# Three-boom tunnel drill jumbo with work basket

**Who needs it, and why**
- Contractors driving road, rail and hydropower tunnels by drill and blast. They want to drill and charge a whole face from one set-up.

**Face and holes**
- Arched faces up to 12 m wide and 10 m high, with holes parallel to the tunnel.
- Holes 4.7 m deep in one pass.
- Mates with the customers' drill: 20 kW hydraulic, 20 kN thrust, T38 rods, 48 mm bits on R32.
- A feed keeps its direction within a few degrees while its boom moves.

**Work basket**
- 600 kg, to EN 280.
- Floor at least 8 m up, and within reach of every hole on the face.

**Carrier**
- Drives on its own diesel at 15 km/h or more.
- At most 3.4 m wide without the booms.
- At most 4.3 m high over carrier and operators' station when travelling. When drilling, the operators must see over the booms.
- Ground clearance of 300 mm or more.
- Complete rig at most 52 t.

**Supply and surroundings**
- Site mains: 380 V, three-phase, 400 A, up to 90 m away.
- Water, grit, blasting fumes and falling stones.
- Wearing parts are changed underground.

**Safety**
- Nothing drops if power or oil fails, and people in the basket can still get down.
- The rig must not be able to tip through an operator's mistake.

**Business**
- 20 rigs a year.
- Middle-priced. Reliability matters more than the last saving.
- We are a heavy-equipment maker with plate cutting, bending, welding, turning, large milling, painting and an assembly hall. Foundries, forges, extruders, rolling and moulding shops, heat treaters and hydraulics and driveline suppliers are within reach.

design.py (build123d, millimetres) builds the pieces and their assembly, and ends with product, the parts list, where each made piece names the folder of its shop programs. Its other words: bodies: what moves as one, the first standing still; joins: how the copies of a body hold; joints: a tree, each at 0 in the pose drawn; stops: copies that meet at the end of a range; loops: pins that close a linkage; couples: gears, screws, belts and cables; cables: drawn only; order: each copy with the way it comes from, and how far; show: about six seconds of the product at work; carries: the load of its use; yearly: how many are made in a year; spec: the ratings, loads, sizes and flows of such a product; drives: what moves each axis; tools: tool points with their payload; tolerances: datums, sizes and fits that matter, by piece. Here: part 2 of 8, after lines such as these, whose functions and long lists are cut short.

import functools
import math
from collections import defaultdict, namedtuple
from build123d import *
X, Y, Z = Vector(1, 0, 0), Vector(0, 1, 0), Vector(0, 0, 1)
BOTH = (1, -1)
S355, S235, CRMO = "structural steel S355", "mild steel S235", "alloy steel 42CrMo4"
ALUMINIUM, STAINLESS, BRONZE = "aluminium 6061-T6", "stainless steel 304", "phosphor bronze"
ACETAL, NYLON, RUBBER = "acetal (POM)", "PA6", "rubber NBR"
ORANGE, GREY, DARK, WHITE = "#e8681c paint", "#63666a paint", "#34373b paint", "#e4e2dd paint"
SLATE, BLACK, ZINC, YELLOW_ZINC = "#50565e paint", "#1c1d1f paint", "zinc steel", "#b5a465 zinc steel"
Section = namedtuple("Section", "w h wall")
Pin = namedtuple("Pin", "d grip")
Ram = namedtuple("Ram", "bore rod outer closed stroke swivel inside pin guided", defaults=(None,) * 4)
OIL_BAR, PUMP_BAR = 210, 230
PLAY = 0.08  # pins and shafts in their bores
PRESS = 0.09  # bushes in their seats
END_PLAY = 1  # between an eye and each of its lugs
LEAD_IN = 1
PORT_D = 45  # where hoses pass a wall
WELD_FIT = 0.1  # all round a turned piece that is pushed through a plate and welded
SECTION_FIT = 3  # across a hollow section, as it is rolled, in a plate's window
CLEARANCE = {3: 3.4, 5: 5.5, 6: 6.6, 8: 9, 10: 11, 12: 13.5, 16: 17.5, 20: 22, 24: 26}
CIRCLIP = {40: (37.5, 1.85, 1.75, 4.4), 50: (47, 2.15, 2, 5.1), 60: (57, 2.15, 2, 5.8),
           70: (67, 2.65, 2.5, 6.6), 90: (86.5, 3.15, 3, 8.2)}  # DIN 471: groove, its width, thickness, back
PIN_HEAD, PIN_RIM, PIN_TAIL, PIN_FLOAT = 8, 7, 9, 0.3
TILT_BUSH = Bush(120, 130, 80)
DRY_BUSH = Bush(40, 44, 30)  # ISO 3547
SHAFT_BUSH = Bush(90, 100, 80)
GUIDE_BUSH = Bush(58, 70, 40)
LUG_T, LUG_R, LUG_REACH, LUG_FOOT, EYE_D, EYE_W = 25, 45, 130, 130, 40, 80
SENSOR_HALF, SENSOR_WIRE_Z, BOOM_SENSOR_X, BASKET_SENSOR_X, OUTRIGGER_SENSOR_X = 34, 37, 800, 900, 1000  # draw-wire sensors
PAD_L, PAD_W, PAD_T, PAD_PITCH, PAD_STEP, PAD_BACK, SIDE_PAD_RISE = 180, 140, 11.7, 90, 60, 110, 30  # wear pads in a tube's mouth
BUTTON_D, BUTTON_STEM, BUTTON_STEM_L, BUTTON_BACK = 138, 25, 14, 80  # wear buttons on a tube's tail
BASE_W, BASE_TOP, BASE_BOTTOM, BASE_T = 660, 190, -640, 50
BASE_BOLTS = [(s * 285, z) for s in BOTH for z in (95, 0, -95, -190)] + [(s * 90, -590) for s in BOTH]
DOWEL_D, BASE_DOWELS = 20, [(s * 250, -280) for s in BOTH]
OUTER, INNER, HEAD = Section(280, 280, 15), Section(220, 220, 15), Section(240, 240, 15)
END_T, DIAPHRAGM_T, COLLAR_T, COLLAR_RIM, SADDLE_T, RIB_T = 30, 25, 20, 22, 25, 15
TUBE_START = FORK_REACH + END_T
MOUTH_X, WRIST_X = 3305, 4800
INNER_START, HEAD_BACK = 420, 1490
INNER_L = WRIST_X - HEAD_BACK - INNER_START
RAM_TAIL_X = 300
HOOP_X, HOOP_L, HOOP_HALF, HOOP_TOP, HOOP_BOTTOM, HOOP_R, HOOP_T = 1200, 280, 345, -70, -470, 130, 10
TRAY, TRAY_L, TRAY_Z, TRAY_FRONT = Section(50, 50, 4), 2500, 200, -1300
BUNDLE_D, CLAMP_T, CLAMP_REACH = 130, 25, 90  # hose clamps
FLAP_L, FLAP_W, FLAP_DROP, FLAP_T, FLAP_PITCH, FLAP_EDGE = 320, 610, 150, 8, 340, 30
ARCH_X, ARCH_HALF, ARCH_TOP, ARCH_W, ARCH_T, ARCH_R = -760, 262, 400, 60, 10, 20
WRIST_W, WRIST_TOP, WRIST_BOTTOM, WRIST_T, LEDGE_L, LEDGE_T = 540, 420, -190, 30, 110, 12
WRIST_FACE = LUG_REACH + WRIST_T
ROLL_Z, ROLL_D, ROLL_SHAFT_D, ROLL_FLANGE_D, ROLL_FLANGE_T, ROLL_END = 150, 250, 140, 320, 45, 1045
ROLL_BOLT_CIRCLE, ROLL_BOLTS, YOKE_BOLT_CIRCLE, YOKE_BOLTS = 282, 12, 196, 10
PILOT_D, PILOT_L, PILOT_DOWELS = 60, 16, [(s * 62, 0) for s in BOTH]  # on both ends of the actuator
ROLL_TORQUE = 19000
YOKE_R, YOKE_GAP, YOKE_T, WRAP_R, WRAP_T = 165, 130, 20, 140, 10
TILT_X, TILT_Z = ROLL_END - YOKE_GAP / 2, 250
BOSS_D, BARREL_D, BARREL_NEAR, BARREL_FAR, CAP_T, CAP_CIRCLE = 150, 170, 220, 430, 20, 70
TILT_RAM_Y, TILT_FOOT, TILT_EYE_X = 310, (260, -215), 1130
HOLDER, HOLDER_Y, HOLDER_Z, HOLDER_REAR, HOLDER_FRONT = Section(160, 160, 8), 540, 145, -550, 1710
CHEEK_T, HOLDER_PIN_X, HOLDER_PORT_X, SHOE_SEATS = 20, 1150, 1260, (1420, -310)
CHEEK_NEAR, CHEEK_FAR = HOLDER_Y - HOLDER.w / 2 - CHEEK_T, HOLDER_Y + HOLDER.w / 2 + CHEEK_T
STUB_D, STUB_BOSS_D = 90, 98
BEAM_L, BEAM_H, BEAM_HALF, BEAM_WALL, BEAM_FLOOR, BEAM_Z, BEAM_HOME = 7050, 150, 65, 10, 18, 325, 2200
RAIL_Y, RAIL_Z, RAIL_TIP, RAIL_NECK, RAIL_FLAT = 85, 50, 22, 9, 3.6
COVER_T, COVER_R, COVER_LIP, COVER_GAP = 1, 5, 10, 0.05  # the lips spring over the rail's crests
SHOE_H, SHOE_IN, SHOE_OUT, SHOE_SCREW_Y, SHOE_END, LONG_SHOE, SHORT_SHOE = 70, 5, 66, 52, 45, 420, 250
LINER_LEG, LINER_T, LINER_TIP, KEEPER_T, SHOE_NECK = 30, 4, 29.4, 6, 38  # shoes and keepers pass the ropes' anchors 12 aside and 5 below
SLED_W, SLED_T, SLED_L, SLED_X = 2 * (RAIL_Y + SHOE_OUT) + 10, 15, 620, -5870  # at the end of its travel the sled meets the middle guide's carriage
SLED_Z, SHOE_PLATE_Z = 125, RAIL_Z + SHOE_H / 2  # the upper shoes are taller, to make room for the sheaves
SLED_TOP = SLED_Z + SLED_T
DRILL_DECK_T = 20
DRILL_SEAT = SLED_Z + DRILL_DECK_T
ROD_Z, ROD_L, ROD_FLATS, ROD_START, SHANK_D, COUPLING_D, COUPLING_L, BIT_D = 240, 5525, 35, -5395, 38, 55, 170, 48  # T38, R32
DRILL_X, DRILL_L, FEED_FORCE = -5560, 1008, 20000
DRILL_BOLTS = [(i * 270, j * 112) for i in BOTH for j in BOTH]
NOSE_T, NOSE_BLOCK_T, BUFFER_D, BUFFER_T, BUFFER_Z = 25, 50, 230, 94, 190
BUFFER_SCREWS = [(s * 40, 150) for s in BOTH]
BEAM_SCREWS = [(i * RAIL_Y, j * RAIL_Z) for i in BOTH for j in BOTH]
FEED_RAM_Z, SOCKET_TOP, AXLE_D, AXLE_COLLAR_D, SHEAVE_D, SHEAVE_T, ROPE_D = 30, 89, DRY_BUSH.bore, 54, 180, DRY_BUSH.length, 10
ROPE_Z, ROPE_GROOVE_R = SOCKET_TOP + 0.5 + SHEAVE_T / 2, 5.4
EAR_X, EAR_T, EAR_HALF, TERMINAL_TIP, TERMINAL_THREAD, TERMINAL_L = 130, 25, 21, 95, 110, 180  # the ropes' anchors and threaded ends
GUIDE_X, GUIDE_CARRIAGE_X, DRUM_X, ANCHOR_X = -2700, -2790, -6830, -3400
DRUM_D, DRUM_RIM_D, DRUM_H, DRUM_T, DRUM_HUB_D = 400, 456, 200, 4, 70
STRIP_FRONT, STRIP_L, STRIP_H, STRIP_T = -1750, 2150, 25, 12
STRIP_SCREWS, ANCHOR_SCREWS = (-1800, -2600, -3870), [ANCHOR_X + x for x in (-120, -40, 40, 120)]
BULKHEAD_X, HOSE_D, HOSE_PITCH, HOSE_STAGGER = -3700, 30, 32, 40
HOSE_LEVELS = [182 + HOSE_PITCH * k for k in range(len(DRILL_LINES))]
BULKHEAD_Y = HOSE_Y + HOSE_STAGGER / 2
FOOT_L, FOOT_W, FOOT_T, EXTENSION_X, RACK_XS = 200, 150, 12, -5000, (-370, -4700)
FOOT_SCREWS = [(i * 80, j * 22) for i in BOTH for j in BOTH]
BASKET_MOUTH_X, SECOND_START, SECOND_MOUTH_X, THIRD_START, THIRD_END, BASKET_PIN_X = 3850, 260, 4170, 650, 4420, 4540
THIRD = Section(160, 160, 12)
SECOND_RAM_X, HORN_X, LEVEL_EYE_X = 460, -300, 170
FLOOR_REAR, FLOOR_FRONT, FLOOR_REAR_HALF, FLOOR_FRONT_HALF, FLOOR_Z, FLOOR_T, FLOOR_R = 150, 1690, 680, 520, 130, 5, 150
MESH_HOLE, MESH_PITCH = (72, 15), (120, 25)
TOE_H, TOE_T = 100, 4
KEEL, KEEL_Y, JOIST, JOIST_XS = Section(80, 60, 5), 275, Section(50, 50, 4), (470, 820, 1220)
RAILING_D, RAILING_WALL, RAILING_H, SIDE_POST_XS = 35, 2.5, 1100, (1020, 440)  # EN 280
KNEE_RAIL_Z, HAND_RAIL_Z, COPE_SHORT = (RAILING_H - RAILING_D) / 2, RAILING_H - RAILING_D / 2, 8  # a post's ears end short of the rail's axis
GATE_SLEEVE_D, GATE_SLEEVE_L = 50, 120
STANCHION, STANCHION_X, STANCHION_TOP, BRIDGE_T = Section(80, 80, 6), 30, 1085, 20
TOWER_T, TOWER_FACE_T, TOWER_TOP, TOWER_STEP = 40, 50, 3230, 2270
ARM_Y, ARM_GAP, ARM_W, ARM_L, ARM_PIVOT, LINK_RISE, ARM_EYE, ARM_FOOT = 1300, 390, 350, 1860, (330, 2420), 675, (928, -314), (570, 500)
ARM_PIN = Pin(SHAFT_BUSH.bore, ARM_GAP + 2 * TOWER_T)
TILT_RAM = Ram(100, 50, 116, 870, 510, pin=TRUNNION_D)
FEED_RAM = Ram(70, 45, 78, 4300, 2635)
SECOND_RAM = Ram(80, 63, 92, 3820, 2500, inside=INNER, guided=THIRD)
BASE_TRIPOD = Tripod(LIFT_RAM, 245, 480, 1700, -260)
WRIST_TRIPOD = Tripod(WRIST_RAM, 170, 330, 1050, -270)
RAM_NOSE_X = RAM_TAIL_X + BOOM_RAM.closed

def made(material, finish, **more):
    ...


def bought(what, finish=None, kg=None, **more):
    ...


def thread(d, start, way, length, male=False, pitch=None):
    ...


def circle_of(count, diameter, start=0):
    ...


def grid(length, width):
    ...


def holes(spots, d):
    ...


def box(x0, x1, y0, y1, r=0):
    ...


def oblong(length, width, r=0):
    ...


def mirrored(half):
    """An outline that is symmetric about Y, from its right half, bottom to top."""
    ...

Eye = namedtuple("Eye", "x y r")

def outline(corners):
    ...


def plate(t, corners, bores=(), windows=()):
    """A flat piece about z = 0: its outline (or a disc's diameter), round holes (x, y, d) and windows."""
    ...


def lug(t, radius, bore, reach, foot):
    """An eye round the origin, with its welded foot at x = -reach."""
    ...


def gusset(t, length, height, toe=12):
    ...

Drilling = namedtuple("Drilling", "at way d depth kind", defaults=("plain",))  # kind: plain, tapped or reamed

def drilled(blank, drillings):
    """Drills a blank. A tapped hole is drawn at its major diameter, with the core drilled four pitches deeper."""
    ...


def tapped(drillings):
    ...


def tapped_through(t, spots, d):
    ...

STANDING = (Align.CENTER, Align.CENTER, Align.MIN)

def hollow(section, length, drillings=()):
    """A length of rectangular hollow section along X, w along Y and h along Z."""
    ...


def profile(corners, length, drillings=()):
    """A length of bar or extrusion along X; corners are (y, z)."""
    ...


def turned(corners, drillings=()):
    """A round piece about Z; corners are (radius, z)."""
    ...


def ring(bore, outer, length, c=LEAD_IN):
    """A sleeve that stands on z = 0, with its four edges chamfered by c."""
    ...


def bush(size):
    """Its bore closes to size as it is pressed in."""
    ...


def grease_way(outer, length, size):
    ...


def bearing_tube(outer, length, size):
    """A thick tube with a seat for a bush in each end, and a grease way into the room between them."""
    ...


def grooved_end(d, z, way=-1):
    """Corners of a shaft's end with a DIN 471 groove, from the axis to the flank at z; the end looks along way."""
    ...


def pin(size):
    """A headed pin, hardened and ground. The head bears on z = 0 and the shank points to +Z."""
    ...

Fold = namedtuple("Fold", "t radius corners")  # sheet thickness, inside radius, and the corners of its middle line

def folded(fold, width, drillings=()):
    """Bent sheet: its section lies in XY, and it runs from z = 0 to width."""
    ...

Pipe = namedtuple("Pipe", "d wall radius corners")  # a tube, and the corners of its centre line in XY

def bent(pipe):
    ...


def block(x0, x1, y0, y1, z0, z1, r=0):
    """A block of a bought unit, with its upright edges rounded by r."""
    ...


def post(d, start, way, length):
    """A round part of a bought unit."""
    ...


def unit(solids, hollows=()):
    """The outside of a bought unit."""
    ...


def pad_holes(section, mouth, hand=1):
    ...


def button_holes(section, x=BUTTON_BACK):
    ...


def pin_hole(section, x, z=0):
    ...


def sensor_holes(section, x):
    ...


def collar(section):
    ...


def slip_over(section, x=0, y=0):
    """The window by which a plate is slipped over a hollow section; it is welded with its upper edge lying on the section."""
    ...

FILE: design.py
@made(ACETAL, "black plastic")
def make_wear_button():
    r, stem, c = BUTTON_D / 2, (BUTTON_STEM + PRESS) / 2, LEAD_IN
    return turned([(0, -PAD_T), (r - 2, -PAD_T), (r, 2 - PAD_T), (r, 0), (stem, 0), (stem, BUTTON_STEM_L - c), (stem - c, BUTTON_STEM_L), (0, BUTTON_STEM_L)])


# ================================================================ Drilling boom
@made(S355, ORANGE)
def make_base_plate():
    return plate(BASE_T, box(-BASE_W / 2, BASE_W / 2, BASE_BOTTOM, BASE_TOP, 40), holes(BASE_BOLTS, CLEARANCE[20]) + holes(BASE_DOWELS, DOWEL_D))


BOOM_TUBE_L = MOUTH_X - TUBE_START
BOOM_TUBE_HOLES = pad_holes(OUTER, BOOM_TUBE_L) + pin_hole(OUTER, RAM_TAIL_X - TUBE_START) + sensor_holes(OUTER, BOOM_SENSOR_X - TUBE_START)


@made(S355, ORANGE, threads=tapped(BOOM_TUBE_HOLES))
def make_boom_tube():
    return hollow(OUTER, BOOM_TUBE_L, BOOM_TUBE_HOLES)


@made(S355, ORANGE)
def make_fork_plate():
    """Closes a boom's root and carries its fork; the telescope's hoses pass through it."""
    return plate(END_T, oblong(OUTER.w + 10, OUTER.h + 10, 25), [(0, 70, 50)])


HEAD_END = oblong(HEAD.w + 16, HEAD.h + 16, 20)


@made(S355, ORANGE)
def make_head_plate():
    return plate(END_T, HEAD_END)


@made(S355, ORANGE)
def make_head_diaphragm():
    """The inner tube is welded to one face and the head to the other; the telescope's rod passes through."""
    return plate(DIAPHRAGM_T, HEAD_END, [(0, 0, 120)])


@made(S355, ORANGE)
def make_mouth_collar():
    return collar(OUTER)


def saddle(section, tripod, top, bores=()):
    """Straddles a tube from below and carries the lugs of two cylinders."""
    half, wide, low = (section.w + SECTION_FIT) / 2, tripod.spread + 90, tripod.eye_z - 85
    return plate(SADDLE_T, mirrored([(wide, low, 40), (wide, tripod.eye_z + 100, 40), (half + 40, top), (half, top), (half, -section.h / 2, 20)]), bores)


@made(S355, ORANGE)
def make_lift_saddle():
    return saddle(OUTER, BASE_TRIPOD, 60, [(0, -240, 150)])


@made(S355, ORANGE)
def make_wrist_saddle():
    return saddle(HEAD, WRIST_TRIPOD, 90)


@made(S355, ORANGE)
def make_saddle_rib():
    """Stands on the tube's corner, right behind a cylinder's lugs."""
    return gusset(COLLAR_T, 255, 205, 20)


@made(S355, ORANGE)
def make_side_rib():
    return gusset(RIB_T, 200, 115)


@made(S355, ORANGE)
def make_hoop_wing():
    reach = HOOP_HALF + 15 - OUTER.w / 2
    return plate(HOOP_T, [(-120, 0), (HOOP_L + 220, 0), (HOOP_L + 10, reach, 10), (-10, reach, 10)])


GUARD_HOOP = Fold(HOOP_T, HOOP_R, [(-HOOP_HALF, HOOP_TOP), (-HOOP_HALF, HOOP_BOTTOM), (HOOP_HALF, HOOP_BOTTOM), (HOOP_HALF, HOOP_TOP)])


@made(S235, ORANGE)
def make_guard_hoop():
    return folded(GUARD_HOOP, HOOP_L)


INNER_TUBE_HOLES = button_holes(INNER)


@made(S355, SLATE)
def make_inner_tube():
    return hollow(INNER, INNER_L, INNER_TUBE_HOLES)


HEAD_START = WRIST_X - HEAD_BACK + DIAPHRAGM_T
HEAD_L = WRIST_X - TUBE_START - HEAD_START
HEAD_HOLES = pin_hole(HEAD, RAM_NOSE_X - HEAD_START)


@made(S355, ORANGE)
def make_head_sleeve():
    return hollow(HEAD, HEAD_L, HEAD_HOLES)


@made(S235, ORANGE)
def make_hose_tray():
    return hollow(TRAY, TRAY_L)


@made(S235, ORANGE)
def make_tray_post():
    return plate(COLLAR_T, box(-40, 40, HEAD.h / 2, TRAY_Z - TRAY.h / 2))


@made(S235, ORANGE)
def make_tray_guide():
    half, under = TRAY.w / 2 + 2, TRAY_Z - TRAY.h / 2 - 1
    return plate(COLLAR_T, mirrored([(85, OUTER.h / 2), (85, TRAY_Z + 20, 15), (half, TRAY_Z + 20), (half, under)]))


@made(S235, ORANGE)
def make_hose_clamp():
    return lug(CLAMP_T, BUNDLE_D / 2 + 16, BUNDLE_D, CLAMP_REACH, 70)


FLAP_SCREWS = [(0, s * FLAP_PITCH / 2) for s in BOTH]
FLAP_ARCH = Fold(ARCH_T, ARCH_R, [(ARCH_HALF, 60), (ARCH_HALF, ARCH_TOP), (-ARCH_HALF, ARCH_TOP), (-ARCH_HALF, 60)])
ARCH_HOLES = [Drilling((y, ARCH_TOP + ARCH_T / 2, ARCH_W / 2), -Y, 8, ARCH_T, "tapped") for _, y in FLAP_SCREWS]


@made(S235, ORANGE, threads=tapped(ARCH_HOLES))
def make_flap_arch():
    return folded(FLAP_ARCH, ARCH_W, ARCH_HOLES)


@made(S235, ORANGE)
def make_arch_foot():
    reach = ARCH_HALF + 15 - HEAD.w / 2
    return plate(ARCH_T, [(-30, 0), (ARCH_W + 30, 0), (ARCH_W + 8, reach, 6), (-8, reach, 6)])


STONE_FLAP = Fold(FLAP_T, 70, mirrored([(FLAP_W / 2 + 70, -FLAP_DROP), (FLAP_W / 2, 0)]))


@made(RUBBER, "black rubber")
def make_stone_flap():
    return folded(STONE_FLAP, FLAP_L, [Drilling((y, FLAP_T / 2, FLAP_EDGE), -Y, CLEARANCE[8], FLAP_T) for _, y in FLAP_SCREWS])


@made(S235, BLACK)
def make_flap_strip():
    return plate(4, oblong(40, FLAP_PITCH + 60, 8), holes(FLAP_SCREWS, CLEARANCE[8]))


# ================================================================ Wrist, roll-over and tilt
ROLL_SPOTS = circle_of(ROLL_BOLTS, ROLL_BOLT_CIRCLE, 15)
WRIST_SPOTS = [(y, z + ROLL_Z) for y, z in ROLL_SPOTS]
YOKE_SPOTS = circle_of(YOKE_BOLTS, YOKE_BOLT_CIRCLE)
ROLL_L = ROLL_END - WRIST_FACE
PILOT_HOLES = [(0, 0, PILOT_D), *holes(PILOT_DOWELS, DOWEL_D)]
ROLL_UNIT = f"helical hydraulic rotary actuator, 360 deg, {ROLL_TORQUE / 1000} kNm at 207 bar, with bearings and counterbalance valve"


@made(S355, ORANGE, threads=tapped_through(WRIST_T, WRIST_SPOTS, 16))
def make_wrist_plate():
    return plate(WRIST_T, mirrored([(180, WRIST_BOTTOM, 40), (WRIST_W / 2, -20, 60), (WRIST_W / 2, WRIST_TOP, 15)]),
                 holes(WRIST_SPOTS, 16) + [(y, z + ROLL_Z, d) for y, z, d in PILOT_HOLES])


@made(S355, ORANGE)
def make_wrist_rib():
    return gusset(RIB_T, 125, 45, 6)


@made(S355, ORANGE, threads=tapped_through(LEDGE_T, FLAP_SCREWS, 8))
def make_wrist_ledge():
    return plate(LEDGE_T, oblong(LEDGE_L, WRIST_W - 40, 10), holes(FLAP_SCREWS, 8))


def pilots(z, way):
    """The spigot that centres an end of the actuator, and the two dowels that carry its torque."""
    return [post(d - PLAY / 2, (x, y, z), way, PILOT_L) for x, y, d in PILOT_HOLES]


@bought(ROLL_UNIT, SLATE, 105)
def make_roll_shaft():
    return unit([post(ROLL_FLANGE_D, (0, 0, 0), Z, ROLL_FLANGE_T), post(ROLL_D, (0, 0, 0), Z, 90), post(ROLL_SHAFT_D - 0.1, (0, 0, 0), Z, ROLL_L - 60),
                 post(ROLL_SHAFT_D + 40, (0, 0, ROLL_L - 110), Z, 50), *pilots(0, -Z)],
                [post(CLEARANCE[16], (x, y, 0), Z, ROLL_FLANGE_T) for x, y in ROLL_SPOTS])


@bought(ROLL_UNIT, ORANGE, 195, threads=[thread(16, (x, y, ROLL_L), -Z, 35) for x, y in YOKE_SPOTS])
def make_roll_housing():
    return unit([post(ROLL_D, (0, 0, 90.5), Z, ROLL_L - 90.5), *pilots(ROLL_L, Z)],
                [post(ROLL_SHAFT_D, (0, 0, 0), Z, ROLL_L - 60), post(ROLL_SHAFT_D + 41, (0, 0, ROLL_L - 110.5), Z, 51),
                 *(post(16, (x, y, ROLL_L), -Z, 35) for x, y in YOKE_SPOTS)])


YOKE_TOP = TILT_Z - 54.8
YOKE_OUTLINE = [Eye(0, 0, YOKE_R), (YOKE_R, YOKE_TOP), (-YOKE_R, YOKE_TOP)]


@made(S355, ORANGE)
def make_yoke_front():
    return plate(YOKE_T, YOKE_OUTLINE, holes(YOKE_SPOTS, CLEARANCE[16]) + PILOT_HOLES)


@made(S355, ORANGE)
def make_yoke_back():
    return plate(YOKE_T, YOKE_OUTLINE, [(0, 0, ROLL_D + 2 * END_PLAY)])


WRAP_HALF = WRAP_R + WRAP_T + 2
YOKE_WRAP = Fold(WRAP_T, WRAP_R, [(-WRAP_HALF, YOKE_TOP - 10), (-WRAP_HALF, -WRAP_HALF), (WRAP_HALF, -WRAP_HALF), (WRAP_HALF, YOKE_TOP - 10)])


@made(S235, ORANGE)
def make_yoke_wrap():
    with BuildPart() as part:
        add(folded(YOKE_WRAP, YOKE_GAP))
        with Locations((0, TILT_Z, YOKE_GAP / 2)):
            Cylinder(BARREL_D / 2 + WELD_FIT, 2 * YOKE_R, rotation=(0, 90, 0), mode=Mode.SUBTRACT)
    return part.part


TILT_HOUSING, PIVOT_BOSS = (BARREL_D, BARREL_NEAR + BARREL_FAR, TILT_BUSH), (BOSS_D, ARM_GAP - 2 * END_PLAY, SHAFT_BUSH)


@made(S355, ORANGE, threads=tapped(grease_way(*TILT_HOUSING)))
def make_tilt_housing():
    return bearing_tube(*TILT_HOUSING)


@made(S355, ORANGE)
def make_tilt_lever():
    reach = math.hypot(*TILT_FOOT)
    return plate(LUG_T, [Eye(0, 0, 112), Eye(reach, 0, LUG_R)], [(0, 0, BARREL_D + 2 * WELD_FIT), (reach, 0, EYE_D)])


HANGER_REACH, HANGER_DROP = 150, 340


@made(S235, ORANGE)
def make_hose_hanger():
    foot = CLAMP_REACH - HANGER_DROP
    return plate(CLAMP_T, [(0, -60), (34, -60, 20), (HANGER_REACH - 28, foot), (HANGER_REACH + 28, foot), (60, 60, 45), (0, 60)])


CAP_SPOTS = circle_of(3, CAP_CIRCLE)
CROSS_SHAFT_L = BARREL_NEAR + CHEEK_FAR + 15
CROSS_SHAFT_HOLES = [Drilling((x, y, z), way, 12, 24, "tapped") for z, way in ((0, Z), (CROSS_SHAFT_L, -Z)) for x, y in CAP_SPOTS]


@made(S355, ORANGE, threads=tapped(CROSS_SHAFT_HOLES))
def make_cross_shaft():
    """Of one diameter, so that no step stands where the feed bends it most."""
    r, c, end = (TILT_BUSH.bore - PLAY) / 2, LEAD_IN, CROSS_SHAFT_L
    return turned([(0, 0), (r - c, 0), (r, c), (r, end - c), (r - c, end), (0, end)], CROSS_SHAFT_HOLES)


@made(BRONZE, "bronze")
def make_thrust_ring():
    return ring(TILT_BUSH.bore + 0.5, 148, CHEEK_NEAR - BARREL_FAR - END_PLAY / 2)


@made(S355, YELLOW_ZINC)
def make_shaft_cap():
    return plate(CAP_T, BARREL_D + 10, holes(CAP_SPOTS, CLEARANCE[12]))


# ================================================================ Feed holder
HOLDER_L = HOLDER_FRONT - HOLDER_REAR
HOLDER_HOLES = [*pin_hole(HOLDER, HOLDER_PIN_X - HOLDER_REAR), Drilling((HOLDER_PORT_X - HOLDER_REAR, 0, -HOLDER.h / 2), Z, PORT_D, HOLDER.wall)]


@made(S355, ORANGE)
def make_holder_tube():
    return hollow(HOLDER, HOLDER_L, HOLDER_HOLES)


@made(S355, ORANGE)
def make_shaft_cheek():
    return plate(CHEEK_T, [(-260, 200), (-260, 70, 30), Eye(0, 0, 110), (260, 70, 30), (260, 200)], [(0, 0, TILT_BUSH.bore + WELD_FIT)])


@made(S355, ORANGE)
def make_tilt_cheek():
    return plate(CHEEK_T, [(-220, 100), (-220, 55, 20), Eye(0, 0, 75), (150, 55, 20), (150, 100)], [(0, 0, STUB_D + 2 * WELD_FIT)])


@made(S355, ORANGE)
def make_tilt_stub():
    """Welded through both cheeks; z counts from the middle of the cylinder's eye towards the holder."""
    boss, cheek, end = EYE_W / 2 + END_PLAY, CHEEK_NEAR - TILT_RAM_Y, CHEEK_FAR - TILT_RAM_Y + 15
    return turned([*grooved_end(TILT_RAM.pin, -boss), ((TILT_RAM.pin - PLAY) / 2, boss), (STUB_BOSS_D / 2, boss), (STUB_BOSS_D / 2, cheek), (STUB_D / 2, cheek),
                   (STUB_D / 2, end - LEAD_IN), (STUB_D / 2 - LEAD_IN, end), (0, end)])


def shoe_slots(length):
    """By these a shoe is set against its rail, and set again as the liner wears."""
    return [box(x - 7.25, x + 7.25, y - 10, y + 10, 6) for x, y in grid(length - 2 * SHOE_END, 2 * (RAIL_Y + SHOE_SCREW_Y))]


def shoe_deck(length, bores=()):
    return plate(SLED_T, oblong(length + 2 * (KEEPER_T + 4), SLED_W, 4), bores, shoe_slots(length))


@made(S355, ORANGE)
def make_shoe_plate():
    return shoe_deck(LONG_SHOE)


def shoe_section(deck_z):
    """About the rail's axis, up to the plate at deck_z. A lip at each edge of the vee holds the liner in it."""
    h, top = SHOE_H / 2, deck_z - RAIL_Z
    vee = [(SHOE_IN, h), (SHOE_IN, 22.4), (7.1, 20.3), (8.1, 21.3)]
    neck = [(SHOE_NECK, top), (SHOE_NECK, h)] if top > h else []
    return [(SHOE_OUT - 3, -h), (SHOE_OUT, 3 - h), (SHOE_OUT, top), *neck, *vee, (LINER_TIP, 0), *((y, -z) for y, z in reversed(vee))]


def shoe_holes(length, deck_z):
    return [Drilling((x, SHOE_SCREW_Y, deck_z - RAIL_Z), -Z, 12, 30, "tapped") for x in (SHOE_END, length - SHOE_END)]


@made(ALUMINIUM, "aluminium", threads=tapped(shoe_holes(LONG_SHOE, SHOE_PLATE_Z)))
def make_long_shoe():
    return profile(shoe_section(SHOE_PLATE_Z), LONG_SHOE, shoe_holes(LONG_SHOE, SHOE_PLATE_Z))


@made(ALUMINIUM, "aluminium", threads=tapped(shoe_holes(LONG_SHOE, SLED_Z)))
def make_sled_shoe():
    return profile(shoe_section(SLED_Z), LONG_SHOE, shoe_holes(LONG_SHOE, SLED_Z))


@made(ALUMINIUM, "aluminium", threads=tapped(shoe_holes(SHORT_SHOE, SLED_Z)))
def make_short_shoe():
    return profile(shoe_section(SLED_Z), SHORT_SHOE, shoe_holes(SHORT_SHOE, SLED_Z))


def liner_keeper(deck_z):
    """Stands on a plate at each end of a shoe, across the end of the liner."""
    top, edge = deck_z - RAIL_Z, LINER_TIP - LINER_T
    root = [(SHOE_NECK, top), (SHOE_NECK, SHOE_H / 2 - 5)] if deck_z == SLED_Z else [(SHOE_IN, top)]
    return plate(KEEPER_T, [(edge - 3, -8), (SHOE_OUT - 15, -8), (SHOE_OUT, 10), (SHOE_OUT, top), *root, (SHOE_IN, edge - SHOE_IN), (edge - 3, 3)])


@made(S355, ORANGE)
def make_low_keeper():
    return liner_keeper(SHOE_PLATE_Z)


@made(S355, ORANGE)
def make_tall_keeper():
    return liner_keeper(SLED_Z)


LINER_SECTION = [(0, 0), (LINER_LEG, 0), (LINER_LEG, LINER_T), (LINER_T, LINER_T), (LINER_T, LINER_LEG), (0, LINER_LEG)]


@made(NYLON, "black plastic")
def make_long_liner():
    return profile(LINER_SECTION, LONG_SHOE)


@made(NYLON, "black plastic")
def make_short_liner():
    return profile(LINER_SECTION, SHORT_SHOE)


# ================================================================ Feed
def rail_corners(z):
    """A diamond rail on the beam's right wall, from below."""
    tip, neck, f = RAIL_TIP, RAIL_NECK, RAIL_FLAT
    low = [(BEAM_HALF - RAIL_Y, -neck), (neck - tip, -neck), (-f, f - tip), (f, f - tip), (tip - f, -f)]
    return [(RAIL_Y + y, z + h) for y, h in low + [(y, -h) for y, h in reversed(low)]]


BEAM_SECTION = mirrored([(BEAM_HALF, -BEAM_H / 2), *rail_corners(-RAIL_Z), *rail_corners(RAIL_Z), (BEAM_HALF, BEAM_H / 2), (BEAM_HALF - BEAM_WALL, BEAM_H / 2),
                         (BEAM_HALF - BEAM_WALL, BEAM_FLOOR + 10 - BEAM_H / 2), (BEAM_HALF - BEAM_WALL - 10, BEAM_FLOOR - BEAM_H / 2)])
BEAM_JOINT, BEAM_DOWELS = 5900, [(s * RAIL_Y, RAIL_Z) for s in BOTH]
BEAM_HOLES = [
    *(Drilling((0, y, z), X, 10, 25, "reamed") for y, z in BEAM_DOWELS),
    *(Drilling((BEAM_JOINT, y, z), -X, 12, 28, "tapped") for y, z in BEAM_SCREWS),
    *(Drilling((BEAM_JOINT + foot + x, y, -BEAM_H / 2), Z, 12, BEAM_FLOOR, "tapped") for foot in (EXTENSION_X, *RACK_XS) for x, y in FOOT_SCREWS),
    *(Drilling((BEAM_JOINT + x, s * BEAM_HALF, 0), -Y * s, 8, BEAM_WALL, "tapped") for x in STRIP_SCREWS for s in BOTH),
    *(Drilling((BEAM_JOINT + x, s * BEAM_HALF, 0), -Y * s, CLEARANCE[12], BEAM_WALL) for x in ANCHOR_SCREWS for s in BOTH),
]
BEAM_TAIL_HOLES = [*(Drilling((0, y, z), X, 12, 28, "tapped") for y, z in BEAM_SCREWS),
                   *(Drilling((BEAM_L - BEAM_JOINT, y, z), -X, 10, 25, "reamed") for y, z in BEAM_DOWELS)]


@made(ALUMINIUM, "aluminium", threads=tapped(BEAM_HOLES))
def make_feed_beam():
    return profile(BEAM_SECTION, BEAM_JOINT, BEAM_HOLES)


@made(ALUMINIUM, "aluminium", threads=tapped(BEAM_TAIL_HOLES))
def make_feed_beam_tail():  # dowelled and welded on behind the holder, as the saw takes 6 m
    return profile(BEAM_SECTION, BEAM_L - BEAM_JOINT, BEAM_TAIL_HOLES)


COVER_HALF = RAIL_TIP / math.sqrt(2) + COVER_GAP + COVER_T / 2
RAIL_COVER = Fold(COVER_T, COVER_R, [(-COVER_HALF, COVER_LIP - COVER_HALF), (-COVER_HALF, -COVER_HALF), (COVER_HALF, -COVER_HALF),
                                     (COVER_HALF, COVER_HALF), (COVER_HALF - COVER_LIP, COVER_HALF)])


@made(STAINLESS, "stainless steel")
def make_rail_cover():  # in one length, so that the liners cross no joint
    return folded(RAIL_COVER, BEAM_L)


NOSE_HOLES = [(0, ROD_Z, GUIDE_BUSH.bore + 4), *holes(BEAM_SCREWS + BUFFER_SCREWS, CLEARANCE[12])]
NOSE_FORK_AT, FORK_BOLTS = (160, 80), mirrored([(142, 40)])  # the fork fits either side


@made(S355, ORANGE)
def make_narrow_nose_plate():
    return plate(NOSE_T, mirrored([(115, -95, 20), (115, 85, 30), (82, 125, 30), (82, 315, 30)]), NOSE_HOLES)


@made(S355, ORANGE, threads=tapped_through(NOSE_T, FORK_BOLTS, 20))
def make_wide_nose_plate():
    return plate(NOSE_T, mirrored([(205, -225, 12), (165, 85, 30), (82, 105, 20), (82, 315, 30)]), NOSE_HOLES + holes([(0, -70), (0, -140)], 28) + holes(FORK_BOLTS, 20))


@made(S355, ORANGE)
def make_nose_block():
    return plate(NOSE_BLOCK_T, box(-68, 68, 110, 300, 20), [(0, ROD_Z, GUIDE_BUSH.outer), *holes(BUFFER_SCREWS, CLEARANCE[12])])


@made(ACETAL, "black plastic")
def make_guide_bush():
    return bush(GUIDE_BUSH)


@bought("rubber feed buffer 230 x 84 on a steel back, two M12 inserts", "#8b8d8e rubber", 5, material="rubber NR",
        threads=[thread(12, (x, y, 0), Z, 25) for x, y in BUFFER_SCREWS])
def make_nose_buffer():
    with BuildPart() as part:
        with Locations((0, BUFFER_Z)):
            Cylinder(BUFFER_D / 2, BUFFER_T, align=STANDING)
        fillet(part.edges().sort_by(Axis.Z)[-1], 18)
        with BuildSketch():
            add(outline([Eye(0, ROD_Z, 31), (36, ROD_Z + 90), (-36, ROD_Z + 90)]))
        extrude(amount=BUFFER_T, mode=Mode.SUBTRACT)
        with Locations(BUFFER_SCREWS):
            Cylinder(6, 25, align=STANDING, mode=Mode.SUBTRACT)
    return part.part


@made(S355, ORANGE)
def make_tail_plate():
    return plate(NOSE_T, oblong(230, 180, 20), [(0, FEED_RAM_Z, CLEARANCE[20]), *holes(BEAM_SCREWS, CLEARANCE[12])])


@made(S355, ORANGE)
def make_beam_foot():
    return plate(FOOT_T, oblong(FOOT_L, FOOT_W, 12), holes(FOOT_SCREWS, CLEARANCE[12]))


EXTENSION_DROP = BEAM_Z - HOLDER_Z


@made(S355, ORANGE)
def make_short_lug():
    return lug(LUG_T, LUG_R, EYE_D, SHORT_REACH, 110)


SHORT_REACH = EXTENSION_DROP - BEAM_H / 2 - FOOT_T
RACK_T, RACK_Y, JAW_Z, JAW_HALF, JAW_OPEN, JAW_T, JAW_H = 25, 305, 30, 21, 30, 40, 40  # the arms don't swing in to the drill, so both grippers stand in line
GRIP_RAM, GRIP_W, GRIP_SEAT, GRIP_SCREWS = Ram(25, 16, 45, 110, 40), 70, 10, [(s * 25, 85) for s in BOTH]  # 10 kN on the 44 kg rod
GRIP_X = 1.5 * RACK_T + GRIP_RAM.outer / 2
ROD_CORNER, VEE_DEPTH = ROD_FLATS / math.sqrt(3), JAW_HALF / math.sqrt(3)
JAW_SEAT = ROD_Z - JAW_Z
JAW_FOOT = JAW_SEAT - ROD_CORNER - JAW_OPEN - JAW_H
MOVING_JAW_HOLES = [Drilling((0, 0, 0), Y, 12, 22, "tapped")]
GRIP_UNIT = f"hydraulic block cylinder {GRIP_RAM.bore}/{GRIP_RAM.rod} x {GRIP_RAM.stroke} with lock valve, {OIL_BAR} bar"


@made(S355, ORANGE)
def make_rack_arm():
    """Reaches round the carriages from under the beam, and carries a gripper for a spare rod."""
    top = -BEAM_H / 2 - FOOT_T
    return plate(RACK_T, [(-60, top), (-60, top - 36, 15), (RACK_Y + 10, top - 60, 70), (RACK_Y + 75, 50, 30), (RACK_Y - 55, 80, 20), (RACK_Y - 70, top, 30)],
                 [(RACK_Y - 15, -40, 40)])


@made(S355, ORANGE, threads=tapped_through(RACK_T, GRIP_SCREWS, 8))
def make_rack_jaw():
    """A hook that opens towards the drill. The moving jaw presses the rod's hexagon up into its vee, and shuts the mouth to 16."""
    apex = JAW_SEAT + ROD_CORNER
    lip, sill = apex - VEE_DEPTH, JAW_FOOT + JAW_H - 5
    return plate(RACK_T, [(-42, -40, 15), (42, -40, 15), (42, 110, 40), (64, sill, 30), (60, apex + 36, 40), (-40, apex + 30, 25), (-40, lip, 4), (-JAW_HALF, lip), (0, apex, 3),
                          (JAW_HALF, lip, 5), (JAW_HALF, sill, 12), (-42, sill, 10)], holes(GRIP_SCREWS, 8))


@made(S355, ORANGE, threads=tapped(MOVING_JAW_HOLES))
def make_moving_jaw():
    top = JAW_H + VEE_DEPTH
    return drilled(plate(JAW_T, [(-30, 0, 4), (30, 0, 4), (30, top, 3), (JAW_HALF, top), (0, JAW_H, 3), (-JAW_HALF, top), (-30, top, 3)]), MOVING_JAW_HOLES)


@bought(GRIP_UNIT, ORANGE, 2)
def make_grip_barrel():
    """Along Y, under the rod's shoulder."""
    t, low = GRIP_RAM.outer / 2, -GRIP_RAM.closed
    return unit([block(-GRIP_W / 2, GRIP_W / 2, low, -8, -t, t, 3)],
                [post(GRIP_RAM.bore, (0, low + 20, 0), Y, GRIP_RAM.stroke + 15), post(GRIP_RAM.rod + 0.2, (0, 0, 0), -Y, 50),
                 *(post(CLEARANCE[8], (x, y - JAW_FOOT, -t), Z, 2 * t) for x, y in GRIP_SCREWS),
                 *(post(15, (x, y - JAW_FOOT, GRIP_SEAT - t), Z, 2 * t) for x, y in GRIP_SCREWS)])


@bought(GRIP_UNIT, "chrome", 0.2, threads=[thread(12, (0, 0, 0), Y, 18, True)])
def make_grip_rod():
    piston = (0, 20 - GRIP_RAM.closed, 0)
    return unit([post(GRIP_RAM.bore - 0.2, piston, Y, 15), post(GRIP_RAM.rod, piston, Y, -piston[1]), post(12, (0, 0, 0), Y, 18)])


@made(S355, ORANGE)
def make_nose_fork():
    """A rest for a rod's end while the crew changes its bit; it carries no rod while the boom moves."""
    return plate(RACK_T, mirrored([(46, -70, 25), (26, 110, 40), (58, 165, 30), (42, 250, 6), (JAW_HALF, 250), (JAW_HALF, 175, 18)]),
                 [(FORK_BOLTS[0][0] - NOSE_FORK_AT[0], FORK_BOLTS[0][1] - NOSE_FORK_AT[1], CLEARANCE[20])])


@made(S235, ORANGE)
def make_side_strip():
    return profile(box(0, STRIP_T, -STRIP_H / 2, STRIP_H / 2), STRIP_L, STRIP_HOLES)

STRIP_HOLES = [Drilling((x - STRIP_FRONT + STRIP_L, STRIP_T, 0), -Y, CLEARANCE[d], STRIP_T) for d, xs in ((8, STRIP_SCREWS), (12, ANCHOR_SCREWS)) for x in xs]
EAR_LOW, EAR_TOP = SHOE_PLATE_Z + 5, SLED_Z - 5
ANCHOR_ANGLE, ANCHOR_HALF = Section(75, 150, 12), EAR_X + EAR_T  # EN 10056
ANCHOR_HOLES = [Drilling((x - ANCHOR_X + ANCHOR_HALF, 0, EAR_TOP), Y, 12, ANCHOR_ANGLE.wall, "tapped") for x in ANCHOR_SCREWS]


@made(S355, ORANGE, threads=tapped(ANCHOR_HOLES))
def make_beam_rope_anchor():
    """Its long leg is screwed inside the beam's wall; the short one lies over the feed cylinder and backs the ears."""
    w, h, t = ANCHOR_ANGLE
    return profile([(0, 0), (w, 0), (w, t), (t, t), (t, h), (0, h)], 2 * ANCHOR_HALF, ANCHOR_HOLES)


@made(S355, ORANGE)
def make_anchor_ear():
    root, y = BEAM_HALF - BEAM_WALL, SHEAVE_D / 2
    return plate(EAR_T, [(root, BEAM_H / 2 + 2), (y - 14, BEAM_H / 2 + 2), (y - 4, EAR_LOW), (y + EAR_HALF, EAR_LOW, 8), (y + EAR_HALF, EAR_TOP, 8), (root, EAR_TOP)],
                 [(y, ROPE_Z, CLEARANCE[16])])


@made(S355, ORANGE)
def make_sled_rope_anchor():
    return plate(EAR_T, mirrored([(EAR_HALF, EAR_LOW, 8), (EAR_HALF, SLED_Z)]), [(0, ROPE_Z, CLEARANCE[16])])


@bought("threaded terminal M16, sold swaged on its 10 mm compacted wire rope, 98 kN", "zinc steel", 0.3, threads=[thread(16, (0, 0, 0), Z, TERMINAL_THREAD, True)])
def make_rope_terminal():
    return unit([post(16, (0, 0, 0), Z, TERMINAL_THREAD), post(19, (0, 0, TERMINAL_THREAD), Z, TERMINAL_L - TERMINAL_THREAD)])


@made(S235, ORANGE)
def make_bulkhead_arm():
    return plate(STRIP_T, [(-130, BEAM_HALF + STRIP_T), (130, BEAM_HALF + STRIP_T), (90, BULKHEAD_Y + 72, 20), (-130, BULKHEAD_Y + 72, 20)])


HOSE_PORTS = [((-1) ** k * HOSE_STAGGER / 2, z) for k, z in enumerate(HOSE_LEVELS)]  # in two rows, so that a spanner reaches each nut
HOSE_BLOCK_T, HOSE_BLOCK_W, HOSE_BLOCK_L, HOSE_BLOCK_Z, HOSE_THREAD, HOSE_STUD_L, HOSE_END_L = 50, 90, 365, STRIP_T / 2, 27, 16, 100
HOSE_BLOCK_FACES = [BULKHEAD_X - 10 - t for t in (0, HOSE_BLOCK_T)]
HOSE_BLOCK_HOLES = [Drilling((z - HOSE_BLOCK_Z, -y, HOSE_BLOCK_T), -Z, HOSE_THREAD, HOSE_BLOCK_T, "tapped") for y, z in HOSE_PORTS]


@made(S355, ORANGE, threads=tapped(HOSE_BLOCK_HOLES))
def make_hose_block():
    """The boom's hoses end on its front, and the drum's begin on its back: it is their fixed end, and each is changed alone."""
    return profile(box(-HOSE_BLOCK_W / 2, HOSE_BLOCK_W / 2, 0, HOSE_BLOCK_T), HOSE_BLOCK_L, HOSE_BLOCK_HOLES)


@bought("stud coupling ISO 8434-1 20S, M27 x 2 with face seal, with the swivel nut and crimped ferrule of a DN19 hose, 400 bar", "zinc steel", 0.45,
        threads=[thread(HOSE_THREAD, (0, 0, 0), -Z, HOSE_STUD_L, True)])
def make_hose_end():
    with BuildPart() as part:
        add([post(HOSE_THREAD, (0, 0, -HOSE_STUD_L), Z, HOSE_END_L), post(38, (0, 0, HOSE_END_L), -Z, 52)])
        for flats, z, height in ((32, 0, 14), (36, 18, 24)):
            with BuildSketch(Plane.XY.offset(z)):
                RegularPolygon(flats / 2, 6, major_radius=False)
            extrude(amount=height)
        Hole(8)
    return part.part


FEED_UNIT = f"hydraulic feed cylinder {FEED_RAM.bore}/{FEED_RAM.rod} x {FEED_RAM.stroke}, fed through its rod, with relief valves for 44 kN"
FEED_GLAND_X = DRUM_X - 90


@bought(FEED_UNIT, BLACK, 48)
def make_feed_barrel():
    sockets = [(x, 0, SOCKET_TOP - FEED_RAM_Z) for x in (DRUM_X, GUIDE_CARRIAGE_X)]
    return unit([post(FEED_RAM.outer, (FEED_GLAND_X, 0, 0), X, FEED_RAM.closed - BEAM_L - FEED_GLAND_X), *(post(64, s, -Z, 40) for s in sockets)],
                [post(FEED_RAM.bore, (FEED_GLAND_X + 45, 0, 0), X, FEED_RAM.stroke + 45), post(FEED_RAM.rod + 0.2, (FEED_GLAND_X, 0, 0), X, 45),
                 *(post(AXLE_D, s, -Z, 21) for s in sockets)])


@bought(FEED_UNIT, "chrome", 20, threads=[thread(20, (-BEAM_L, 0, 0), X, 35)])
def make_feed_rod():
    piston = FEED_GLAND_X + 45 + FEED_RAM.stroke
    return unit([post(FEED_RAM.rod, (-BEAM_L, 0, 0), X, BEAM_L + piston), post(FEED_RAM.bore - 0.2, (piston, 0, 0), X, 45)], [post(20, (-BEAM_L, 0, 0), X, 35)])


@made(S355, ORANGE)
def make_carriage_plate():
    return shoe_deck(SHORT_SHOE, [(0, 0, AXLE_COLLAR_D + 2 * WELD_FIT)])


def axle_foot():
    """The end of an axle that stands in the feed cylinder's socket and carries a sheave, and the collar that is welded into the carriage."""
    r, tip, shoulder = (AXLE_D - PLAY) / 2, SOCKET_TOP - 19, SOCKET_TOP + SHEAVE_T + 1
    return [(0, tip), (r - LEAD_IN, tip), (r, tip + LEAD_IN), (r, shoulder), (AXLE_COLLAR_D / 2, shoulder), (AXLE_COLLAR_D / 2, SLED_TOP)]


@made(S355, ORANGE)
def make_sheave_axle():
    return turned([*axle_foot(), (0, SLED_TOP)])


DRUM_HUB_L = DRUM_H + 44
DRUM_CLIP_Z = SLED_TOP + DRUM_HUB_L + 2 * PIN_FLOAT


@made(S355, ORANGE)
def make_drum_axle():
    return turned([*axle_foot(), ((AXLE_D - PLAY) / 2, SLED_TOP), *reversed(grooved_end(AXLE_D, DRUM_CLIP_Z, 1))])


@made(CRMO, "steel")
def make_rope_sheave():
    with BuildPart() as part:
        add(ring(DRY_BUSH.outer, SHEAVE_D + 16, SHEAVE_T))
        with BuildSketch(Plane.XZ), Locations((SHEAVE_D / 2 + ROPE_D, SHEAVE_T / 2)):
            SlotCenterToCenter(2 * ROPE_D, 2 * ROPE_GROOVE_R)
        revolve(axis=Axis.Z, mode=Mode.SUBTRACT)
    return part.part


@bought("wrapped bush ISO 3547 40 x 44 x 30, steel backed, PTFE lined, runs dry", "steel", 0.06)
def make_dry_bush():
    return ring(DRY_BUSH.bore, DRY_BUSH.outer + PRESS / 2, DRY_BUSH.length, 0.5)


@made(S355, ORANGE)
def make_middle_guide():
    return plate(GUIDE_BUSH.length, [(-80, SLED_TOP), (80, SLED_TOP), (52, 180), Eye(0, ROD_Z, 62), (-52, 180)], [(0, ROD_Z, GUIDE_BUSH.outer)])


@made(ACETAL, "black plastic")
def make_flanged_guide_bush():
    """Its flange and a circlip keep the rod from dragging it out."""
    (groove, width, *_), bore, r, flank = CIRCLIP[GUIDE_BUSH.outer], GUIDE_BUSH.bore / 2, (GUIDE_BUSH.outer + PRESS) / 2, GUIDE_BUSH.length + PIN_FLOAT
    end = flank + PIN_TAIL
    return turned([(bore, -PIN_HEAD), (r + PIN_RIM, -PIN_HEAD), (r + PIN_RIM, 0), (r, 0), (r, flank), (groove / 2, flank), (groove / 2, flank + width),
                   (r, flank + width), (r, end - LEAD_IN), (r - LEAD_IN, end), (bore, end)])


@made(S235, BLACK)
def make_drum_shell():
    return ring(DRUM_D - 2 * DRUM_T, DRUM_D, DRUM_H, 0)


@made(S235, BLACK)
def make_drum_flange():
    return plate(DRUM_T, DRUM_RIM_D, [(0, 0, DRUM_HUB_D + 2 * WELD_FIT), *holes(circle_of(5, 240), 90)])


@made(S355, BLACK)
def make_drum_hub():
    r, seat, c = DRUM_HUB_D / 2, DRY_BUSH.outer / 2, LEAD_IN
    end = [(seat - 1, DRY_BUSH.length), (seat, DRY_BUSH.length), (seat, c), (seat + c, 0), (r, 0)]
    return turned(end + [(x, DRUM_HUB_L - z) for x, z in reversed(end)])


@made(S355, ORANGE, threads=tapped_through(DRILL_DECK_T, DRILL_BOLTS, 16))
def make_sled_plate():
    return plate(DRILL_DECK_T, oblong(SLED_L, SLED_W, 15), holes(DRILL_BOLTS, 16), shoe_slots(LONG_SHOE))


DRILL_UNIT = "hydraulic rock drill, 20 kW, 46-60 Hz, with orbital motor and gearing for 752 Nm at 210 rpm"


@bought(DRILL_UNIT, "#3c4045 paint", 166)
def make_rock_drill():
    """Along -X from the flushing head: gear housing, damper, impact cylinder and back head, with accumulators, motor and side bolts."""
    base, middle = DRILL_SEAT - ROD_Z, SLED_X - DRILL_X
    return unit([post(110, (0, 0, 0), -X, 140), block(-340, -130, -92, 92, base, 88, 25), block(-560, -340, -75, 75, base, 72, 10),
                 block(-900, -560, -68, 68, base, 66, 10), block(-DRILL_L, -900, -78, 78, -80, 76, 20),
                 *(post(125, (-450, s * 70, 5), Y * s, 62) for s in BOTH), post(90, (-760, 0, 60), Z, 28),
                 post(96, (-600, 0, base + 50), -X, 380), *(post(22, (-340, s * 72, 55), -X, 600) for s in BOTH),
                 block(middle - 300, middle + 300, -85, 85, base, base + 20), *(block(middle + x - 30, middle + x + 30, -135, 135, base, base + 30, 8) for x in (270, -270))],
                [post(SHANK_D + 0.1, (0, 0, 0), -X, 271), post(53, (-180, 0, 0), -X, 91),
                 *(post(CLEARANCE[16], (middle + x, y, base), Z, 30) for x, y in DRILL_BOLTS)])


SHANK_OUT, T38_PITCH = ROD_START - DRILL_X, 15.6


@bought(DRILL_UNIT, "steel", 4, threads=[thread(SHANK_D, (SHANK_OUT, 0, 0), -X, COUPLING_L / 2, True, T38_PITCH)])
def make_shank_adapter():
    return unit([post(SHANK_D, (SHANK_OUT, 0, 0), -X, 435), post(52, (-180.5, 0, 0), -X, 90)])


@bought("coupling sleeve T38, 55 x 170", "blackened steel", 1.7, threads=[thread(SHANK_D, (0, 0, 0), Z, COUPLING_L, pitch=T38_PITCH)])
def make_coupling_sleeve():
    return ring(SHANK_D, COUPLING_D, COUPLING_L)


@bought("drifter rod T38 - hex 35 - R32, 5525 long", "blackened steel", 44,
        threads=[thread(SHANK_D, (0, 0, 0), Z, COUPLING_L / 2, True, T38_PITCH), thread(32, (0, 0, ROD_L), -Z, 60, True, 12.7)])
def make_drill_rod():
    with BuildPart() as part:
        Cylinder(SHANK_D / 2, 110, align=STANDING)
        with BuildSketch(Plane.XY.offset(110)):
            RegularPolygon(ROD_FLATS / 2, 6, major_radius=False)
        extrude(amount=ROD_L - 200)
        Cylinder(16, ROD_L, align=STANDING)
    return part.part


@bought("carbide button bit R32, 48 mm", "#b5a465 paint", 0.8, threads=[thread(32, (0, 0, 0), -Z, 60, pitch=12.7)])
def make_button_bit():
    with BuildPart() as part:
        add(turned([(16, -60), (21, -60), (21, 0), (BIT_D / 2, 22), (BIT_D / 2 - 3, 27), (0, 27), (0, 0), (16, 0)]))
        with Locations([(x, y, 27) for x, y in [(0, 0), *circle_of(6, 30)]]):
            Cone(5, 1.5, 6, align=STANDING)
    return part.part


# ================================================================ Basket boom and basket
BASKET_TUBE_L, SECOND_TUBE_L, THIRD_TUBE_L = BASKET_MOUTH_X - TUBE_START, SECOND_MOUTH_X - SECOND_START, THIRD_END - THIRD_START
BASKET_TUBE_HOLES = pad_holes(OUTER, BASKET_TUBE_L) + sensor_holes(OUTER, BASKET_SENSOR_X - TUBE_START)
SECOND_TUBE_HOLES = pad_holes(INNER, SECOND_TUBE_L) + button_holes(INNER) + pin_hole(INNER, SECOND_RAM_X - SECOND_START)
SECOND_ROD_X = SECOND_RAM_X + SECOND_RAM.closed
THIRD_TUBE_HOLES = button_holes(THIRD) + pin_hole(THIRD, SECOND_ROD_X - THIRD_START)
FIRST_RAM_Z = -OUTER.h / 2 - SHORT_REACH
FIRST_ROD_X = SECOND_MOUTH_X - 1.5 * COLLAR_T - SHORT_REACH
HEAD_CHEEK_T = (INNER.w - THIRD.w) / 2
SECOND_CLAMP_X = SECOND_MOUTH_X - 140


@made(S355, ORANGE, threads=tapped(BASKET_TUBE_HOLES))
def make_basket_tube():
    return hollow(OUTER, BASKET_TUBE_L, BASKET_TUBE_HOLES)


@made(S355, SLATE, threads=tapped(SECOND_TUBE_HOLES))
def make_second_tube():
    return hollow(INNER, SECOND_TUBE_L, SECOND_TUBE_HOLES)


@made(S355, SLATE)
def make_third_tube():
    return hollow(THIRD, THIRD_TUBE_L, THIRD_TUBE_HOLES)


@made(S355, ORANGE)
def make_basket_collar():
    half = OUTER.w / 2 + COLLAR_RIM
    return plate(COLLAR_T, box(-half, half, FIRST_RAM_Z - 100, half, 35), windows=[slip_over(OUTER), box(-118, 118, FIRST_RAM_Z - 80, FIRST_RAM_Z + 62, 25)])


@made(S355, ORANGE)
def make_second_collar():
    half = INNER.w / 2 + COLLAR_RIM
    return plate(COLLAR_T, mirrored([(90, FIRST_RAM_Z - 70, 20), (half, -half, 35), (half, half, 35)]), windows=[slip_over(INNER)])


@made(S355, ORANGE)
def make_inner_collar():
    return collar(INNER)


@made(CRMO, ZINC)
def make_inner_tube_pin():
    return pin(Pin(EYE_D, INNER.w))


@made(S355, ORANGE)
def make_head_cheek():
    rear = SECOND_MOUTH_X + 30 - BASKET_PIN_X
    return plate(HEAD_CHEEK_T, [(rear, -85, 30), Eye(0, 0, 105), (rear, 85, 30)], [(0, 0, BOSS_D + 2 * WELD_FIT), (SECOND_ROD_X - BASKET_PIN_X, 0, EYE_D)])


@made(S355, ORANGE)
def make_head_sole():
    return plate(HOOP_T, oblong(THIRD_END - SECOND_MOUTH_X - 30, THIRD.w))


@made(S355, ORANGE, threads=tapped(grease_way(*PIVOT_BOSS)))
def make_head_boss():
    return bearing_tube(*PIVOT_BOSS)


LOAD_PIN_SCREW, LOAD_PIN_FLAG_T = (74, 0), 10


@made(S355, ORANGE, threads=tapped_through(TOWER_T, [LOAD_PIN_SCREW], 12))
def make_basket_lug():
    return plate(TOWER_T, [Eye(0, 0, 90), (420, FLOOR_Z - KEEL.h), (420, FLOOR_Z - 5), (-60, FLOOR_Z - 5)], [(0, 0, ARM_PIN.d), (*LOAD_PIN_SCREW, 12)])


@bought("load pin 90 x 470 with keeper flag, measures 60 kN in two axes, two channels, CAN", "stainless steel", 24)
def make_load_pin():
    flag = block(0, LOAD_PIN_SCREW[0] + 16, -20, 20, -LOAD_PIN_FLAG_T, 0, 8)
    return unit([pin(ARM_PIN), flag, post(20, (0, 0, 0), -Z, 30)], [post(CLEARANCE[12], (*LOAD_PIN_SCREW, 0), -Z, LOAD_PIN_FLAG_T)])


KEEL_START = STANCHION_X - 60
KEEL_L = FLOOR_FRONT - 30 - KEEL_START
JOIST_L = 2 * KEEL_Y - KEEL.w


@made(S355, ORANGE)
def make_floor_beam():
    return hollow(KEEL, KEEL_L)


@made(S235, ORANGE)
def make_floor_joist():
    return hollow(JOIST, JOIST_L)


def floor_half(x):
    return FLOOR_REAR_HALF + (FLOOR_FRONT_HALF - FLOOR_REAR_HALF) * (x - FLOOR_REAR) / (FLOOR_FRONT - FLOOR_REAR)


def half_round_floor(inset):
    """Corners from the middle of the basket's front, round its left side, to the middle of its back."""
    front, rear = FLOOR_FRONT - inset, FLOOR_REAR + inset
    return [(front, 0), (front, floor_half(front) - inset), (rear, floor_half(rear) - inset), (rear, 0)]


@made(S355, ORANGE)
def make_basket_floor():
    (a, b), (along, apart), spots = (size / 2 for size in MESH_HOLE), MESH_PITCH, []
    for row in range(23):
        x = FLOOR_REAR + 110 + row * along / 2
        for y in ((k + row % 2 / 2) * apart for k in range(-26, 26)):
            beside = KEEL_Y + 50 < abs(y) < floor_half(x) - 75 and all(abs(x - joist) > 50 for joist in SIDE_POST_XS)
            if beside or abs(y) < KEEL_Y - 55 and x > JOIST_XS[-1] + 60:
                spots.append((x, y))
    corners = [(x, s * floor_half(x), FLOOR_R) for x, s in ((FLOOR_REAR, -1), (FLOOR_FRONT, -1), (FLOOR_FRONT, 1), (FLOOR_REAR, 1))]
    return plate(FLOOR_T, corners, windows=[[(x - a, y), (x, y - b), (x + a, y), (x, y + b)] for x, y in spots])


TOE_BOARD = Fold(TOE_T, FLOOR_R - TOE_T, half_round_floor(TOE_T / 2))
RAILING_INSET = 30
RAILING = Pipe(RAILING_D, RAILING_WALL, FLOOR_R, half_round_floor(RAILING_INSET))
SIDE_POSTS = [Vector(x, floor_half(x) - RAILING_INSET) for x in SIDE_POST_XS]
END_POSTS = [Vector(FLOOR_FRONT - RAILING_INSET, 120), Vector(FLOOR_FRONT - RAILING_INSET, 290), Vector(FLOOR_REAR + RAILING_INSET, KEEL_Y)]
GATE_WAY = (SIDE_POSTS[1] - SIDE_POSTS[0]).normalized()
GATE_JAMBS = [tuple(spot + GATE_WAY * s * RAILING_D / 2)[:2] for spot, s in zip(SIDE_POSTS, (-1, 1))]
FRONT_KNEE_RAIL = RAILING._replace(corners=[*RAILING.corners[:2], GATE_JAMBS[0]])
REAR_KNEE_RAIL = RAILING._replace(corners=[GATE_JAMBS[1], *RAILING.corners[2:]])


@made(S235, ORANGE)
def make_toe_board():
    return folded(TOE_BOARD, TOE_H)


@made(S235, ORANGE)
def make_railing():
    return bent(RAILING)


def copes(*rails):
    """The cuts of a tube notcher, where rails cross a post along X at the heights given."""
    return [Drilling((RAILING_D / 2, 0, z), -X, RAILING_D, RAILING_D) for z in rails]


def coped_post(wall, *rails):
    """Stands on the floor, or between two rails."""
    foot = rails[0] + COPE_SHORT if rails[1:] else 0
    with BuildPart() as part:
        with BuildSketch(Plane.XY.offset(foot)):
            Circle(RAILING_D / 2)
            Circle(RAILING_D / 2 - wall, mode=Mode.SUBTRACT)
        extrude(amount=rails[-1] - COPE_SHORT - foot)
    return drilled(part.part, copes(*rails))


@made(S235, ORANGE)
def make_railing_post():
    return coped_post(RAILING_WALL, KNEE_RAIL_Z)


@made(S235, ORANGE)
def make_upper_railing_post():
    return coped_post(RAILING_WALL, KNEE_RAIL_Z, HAND_RAIL_Z)


@made(S235, ORANGE)
def make_front_knee_rail():
    return bent(FRONT_KNEE_RAIL)


@made(S235, ORANGE)
def make_rear_knee_rail():
    return bent(REAR_KNEE_RAIL)


@made(S235, ORANGE)
def make_gate_post():
    return coped_post(2 * RAILING_WALL, HAND_RAIL_Z)


@made(S235, ORANGE)
def make_gate_sleeve():
    return ring(RAILING_D + 3, GATE_SLEEVE_D, GATE_SLEEVE_L, 0)


@made(S235, ORANGE)
def make_gate_bar():
    """The rider lifts it to step in, and it drops shut behind him."""
    return ring(RAILING_D - 2 * RAILING_WALL, RAILING_D, round((SIDE_POSTS[1] - SIDE_POSTS[0]).length - GATE_SLEEVE_D - 0.05, 1), 0)


def side_joist(x):
    """From a floor beam out to the foot of a side post."""
    return hollow(JOIST, round(floor_half(x) - KEEL_Y - KEEL.w / 2 - 5))


@made(S235, ORANGE)
def make_front_side_joist():
    return side_joist(SIDE_POST_XS[0])


@made(S235, ORANGE)
def make_rear_side_joist():
    return side_joist(SIDE_POST_XS[1])


@made(S355, ORANGE)
def make_stanchion():
    return hollow(STANCHION, STANCHION_TOP - FLOOR_Z)


BASKET_VALVE_X = 250
BASKET_VALVE_SCREWS = [(BASKET_VALVE_X, s * 150) for s in BOTH]


@made(S355, ORANGE)
def make_stanchion_bridge():
    """Ties the stanchions, and carries the levelling cylinder's lugs and the basket's control valve."""
    wide = KEEL_Y + 55
    return plate(BRIDGE_T, [(-80, -wide, 15), (80, -wide, 15), (80, -200, 20), (300, -200, 15), (300, 200, 15), (80, 200, 20), (80, wide, 15), (-80, wide, 15)],
                 holes(BASKET_VALVE_SCREWS, CLEARANCE[12]))


@bought("basket control, 24 V: four CAN levers with enabling switch, hand trim valve with lock valves, inclinometer, overload alarm, stop button and emergency pump button", "#2a2c2f paint", 14,
        threads=[thread(12, (0, y, 0), -Z, 25) for _, y in BASKET_VALVE_SCREWS])
def make_basket_valve():
    levers = [-140, -70, 0, 70, 140]
    return unit([block(-45, 45, -190, 190, -260, 0, 8), post(40, (0, 190, -60), Y, 30),
                 *(post(30, (45, y, -190), X, 40) for y in levers), *(post(12, (72, y, -190), Z, 150) for y in levers),
                 *(post(28, (72, y, -50), Z, 36) for y in levers)], [post(12, (0, y, 0), -Z, 25) for _, y in BASKET_VALVE_SCREWS])
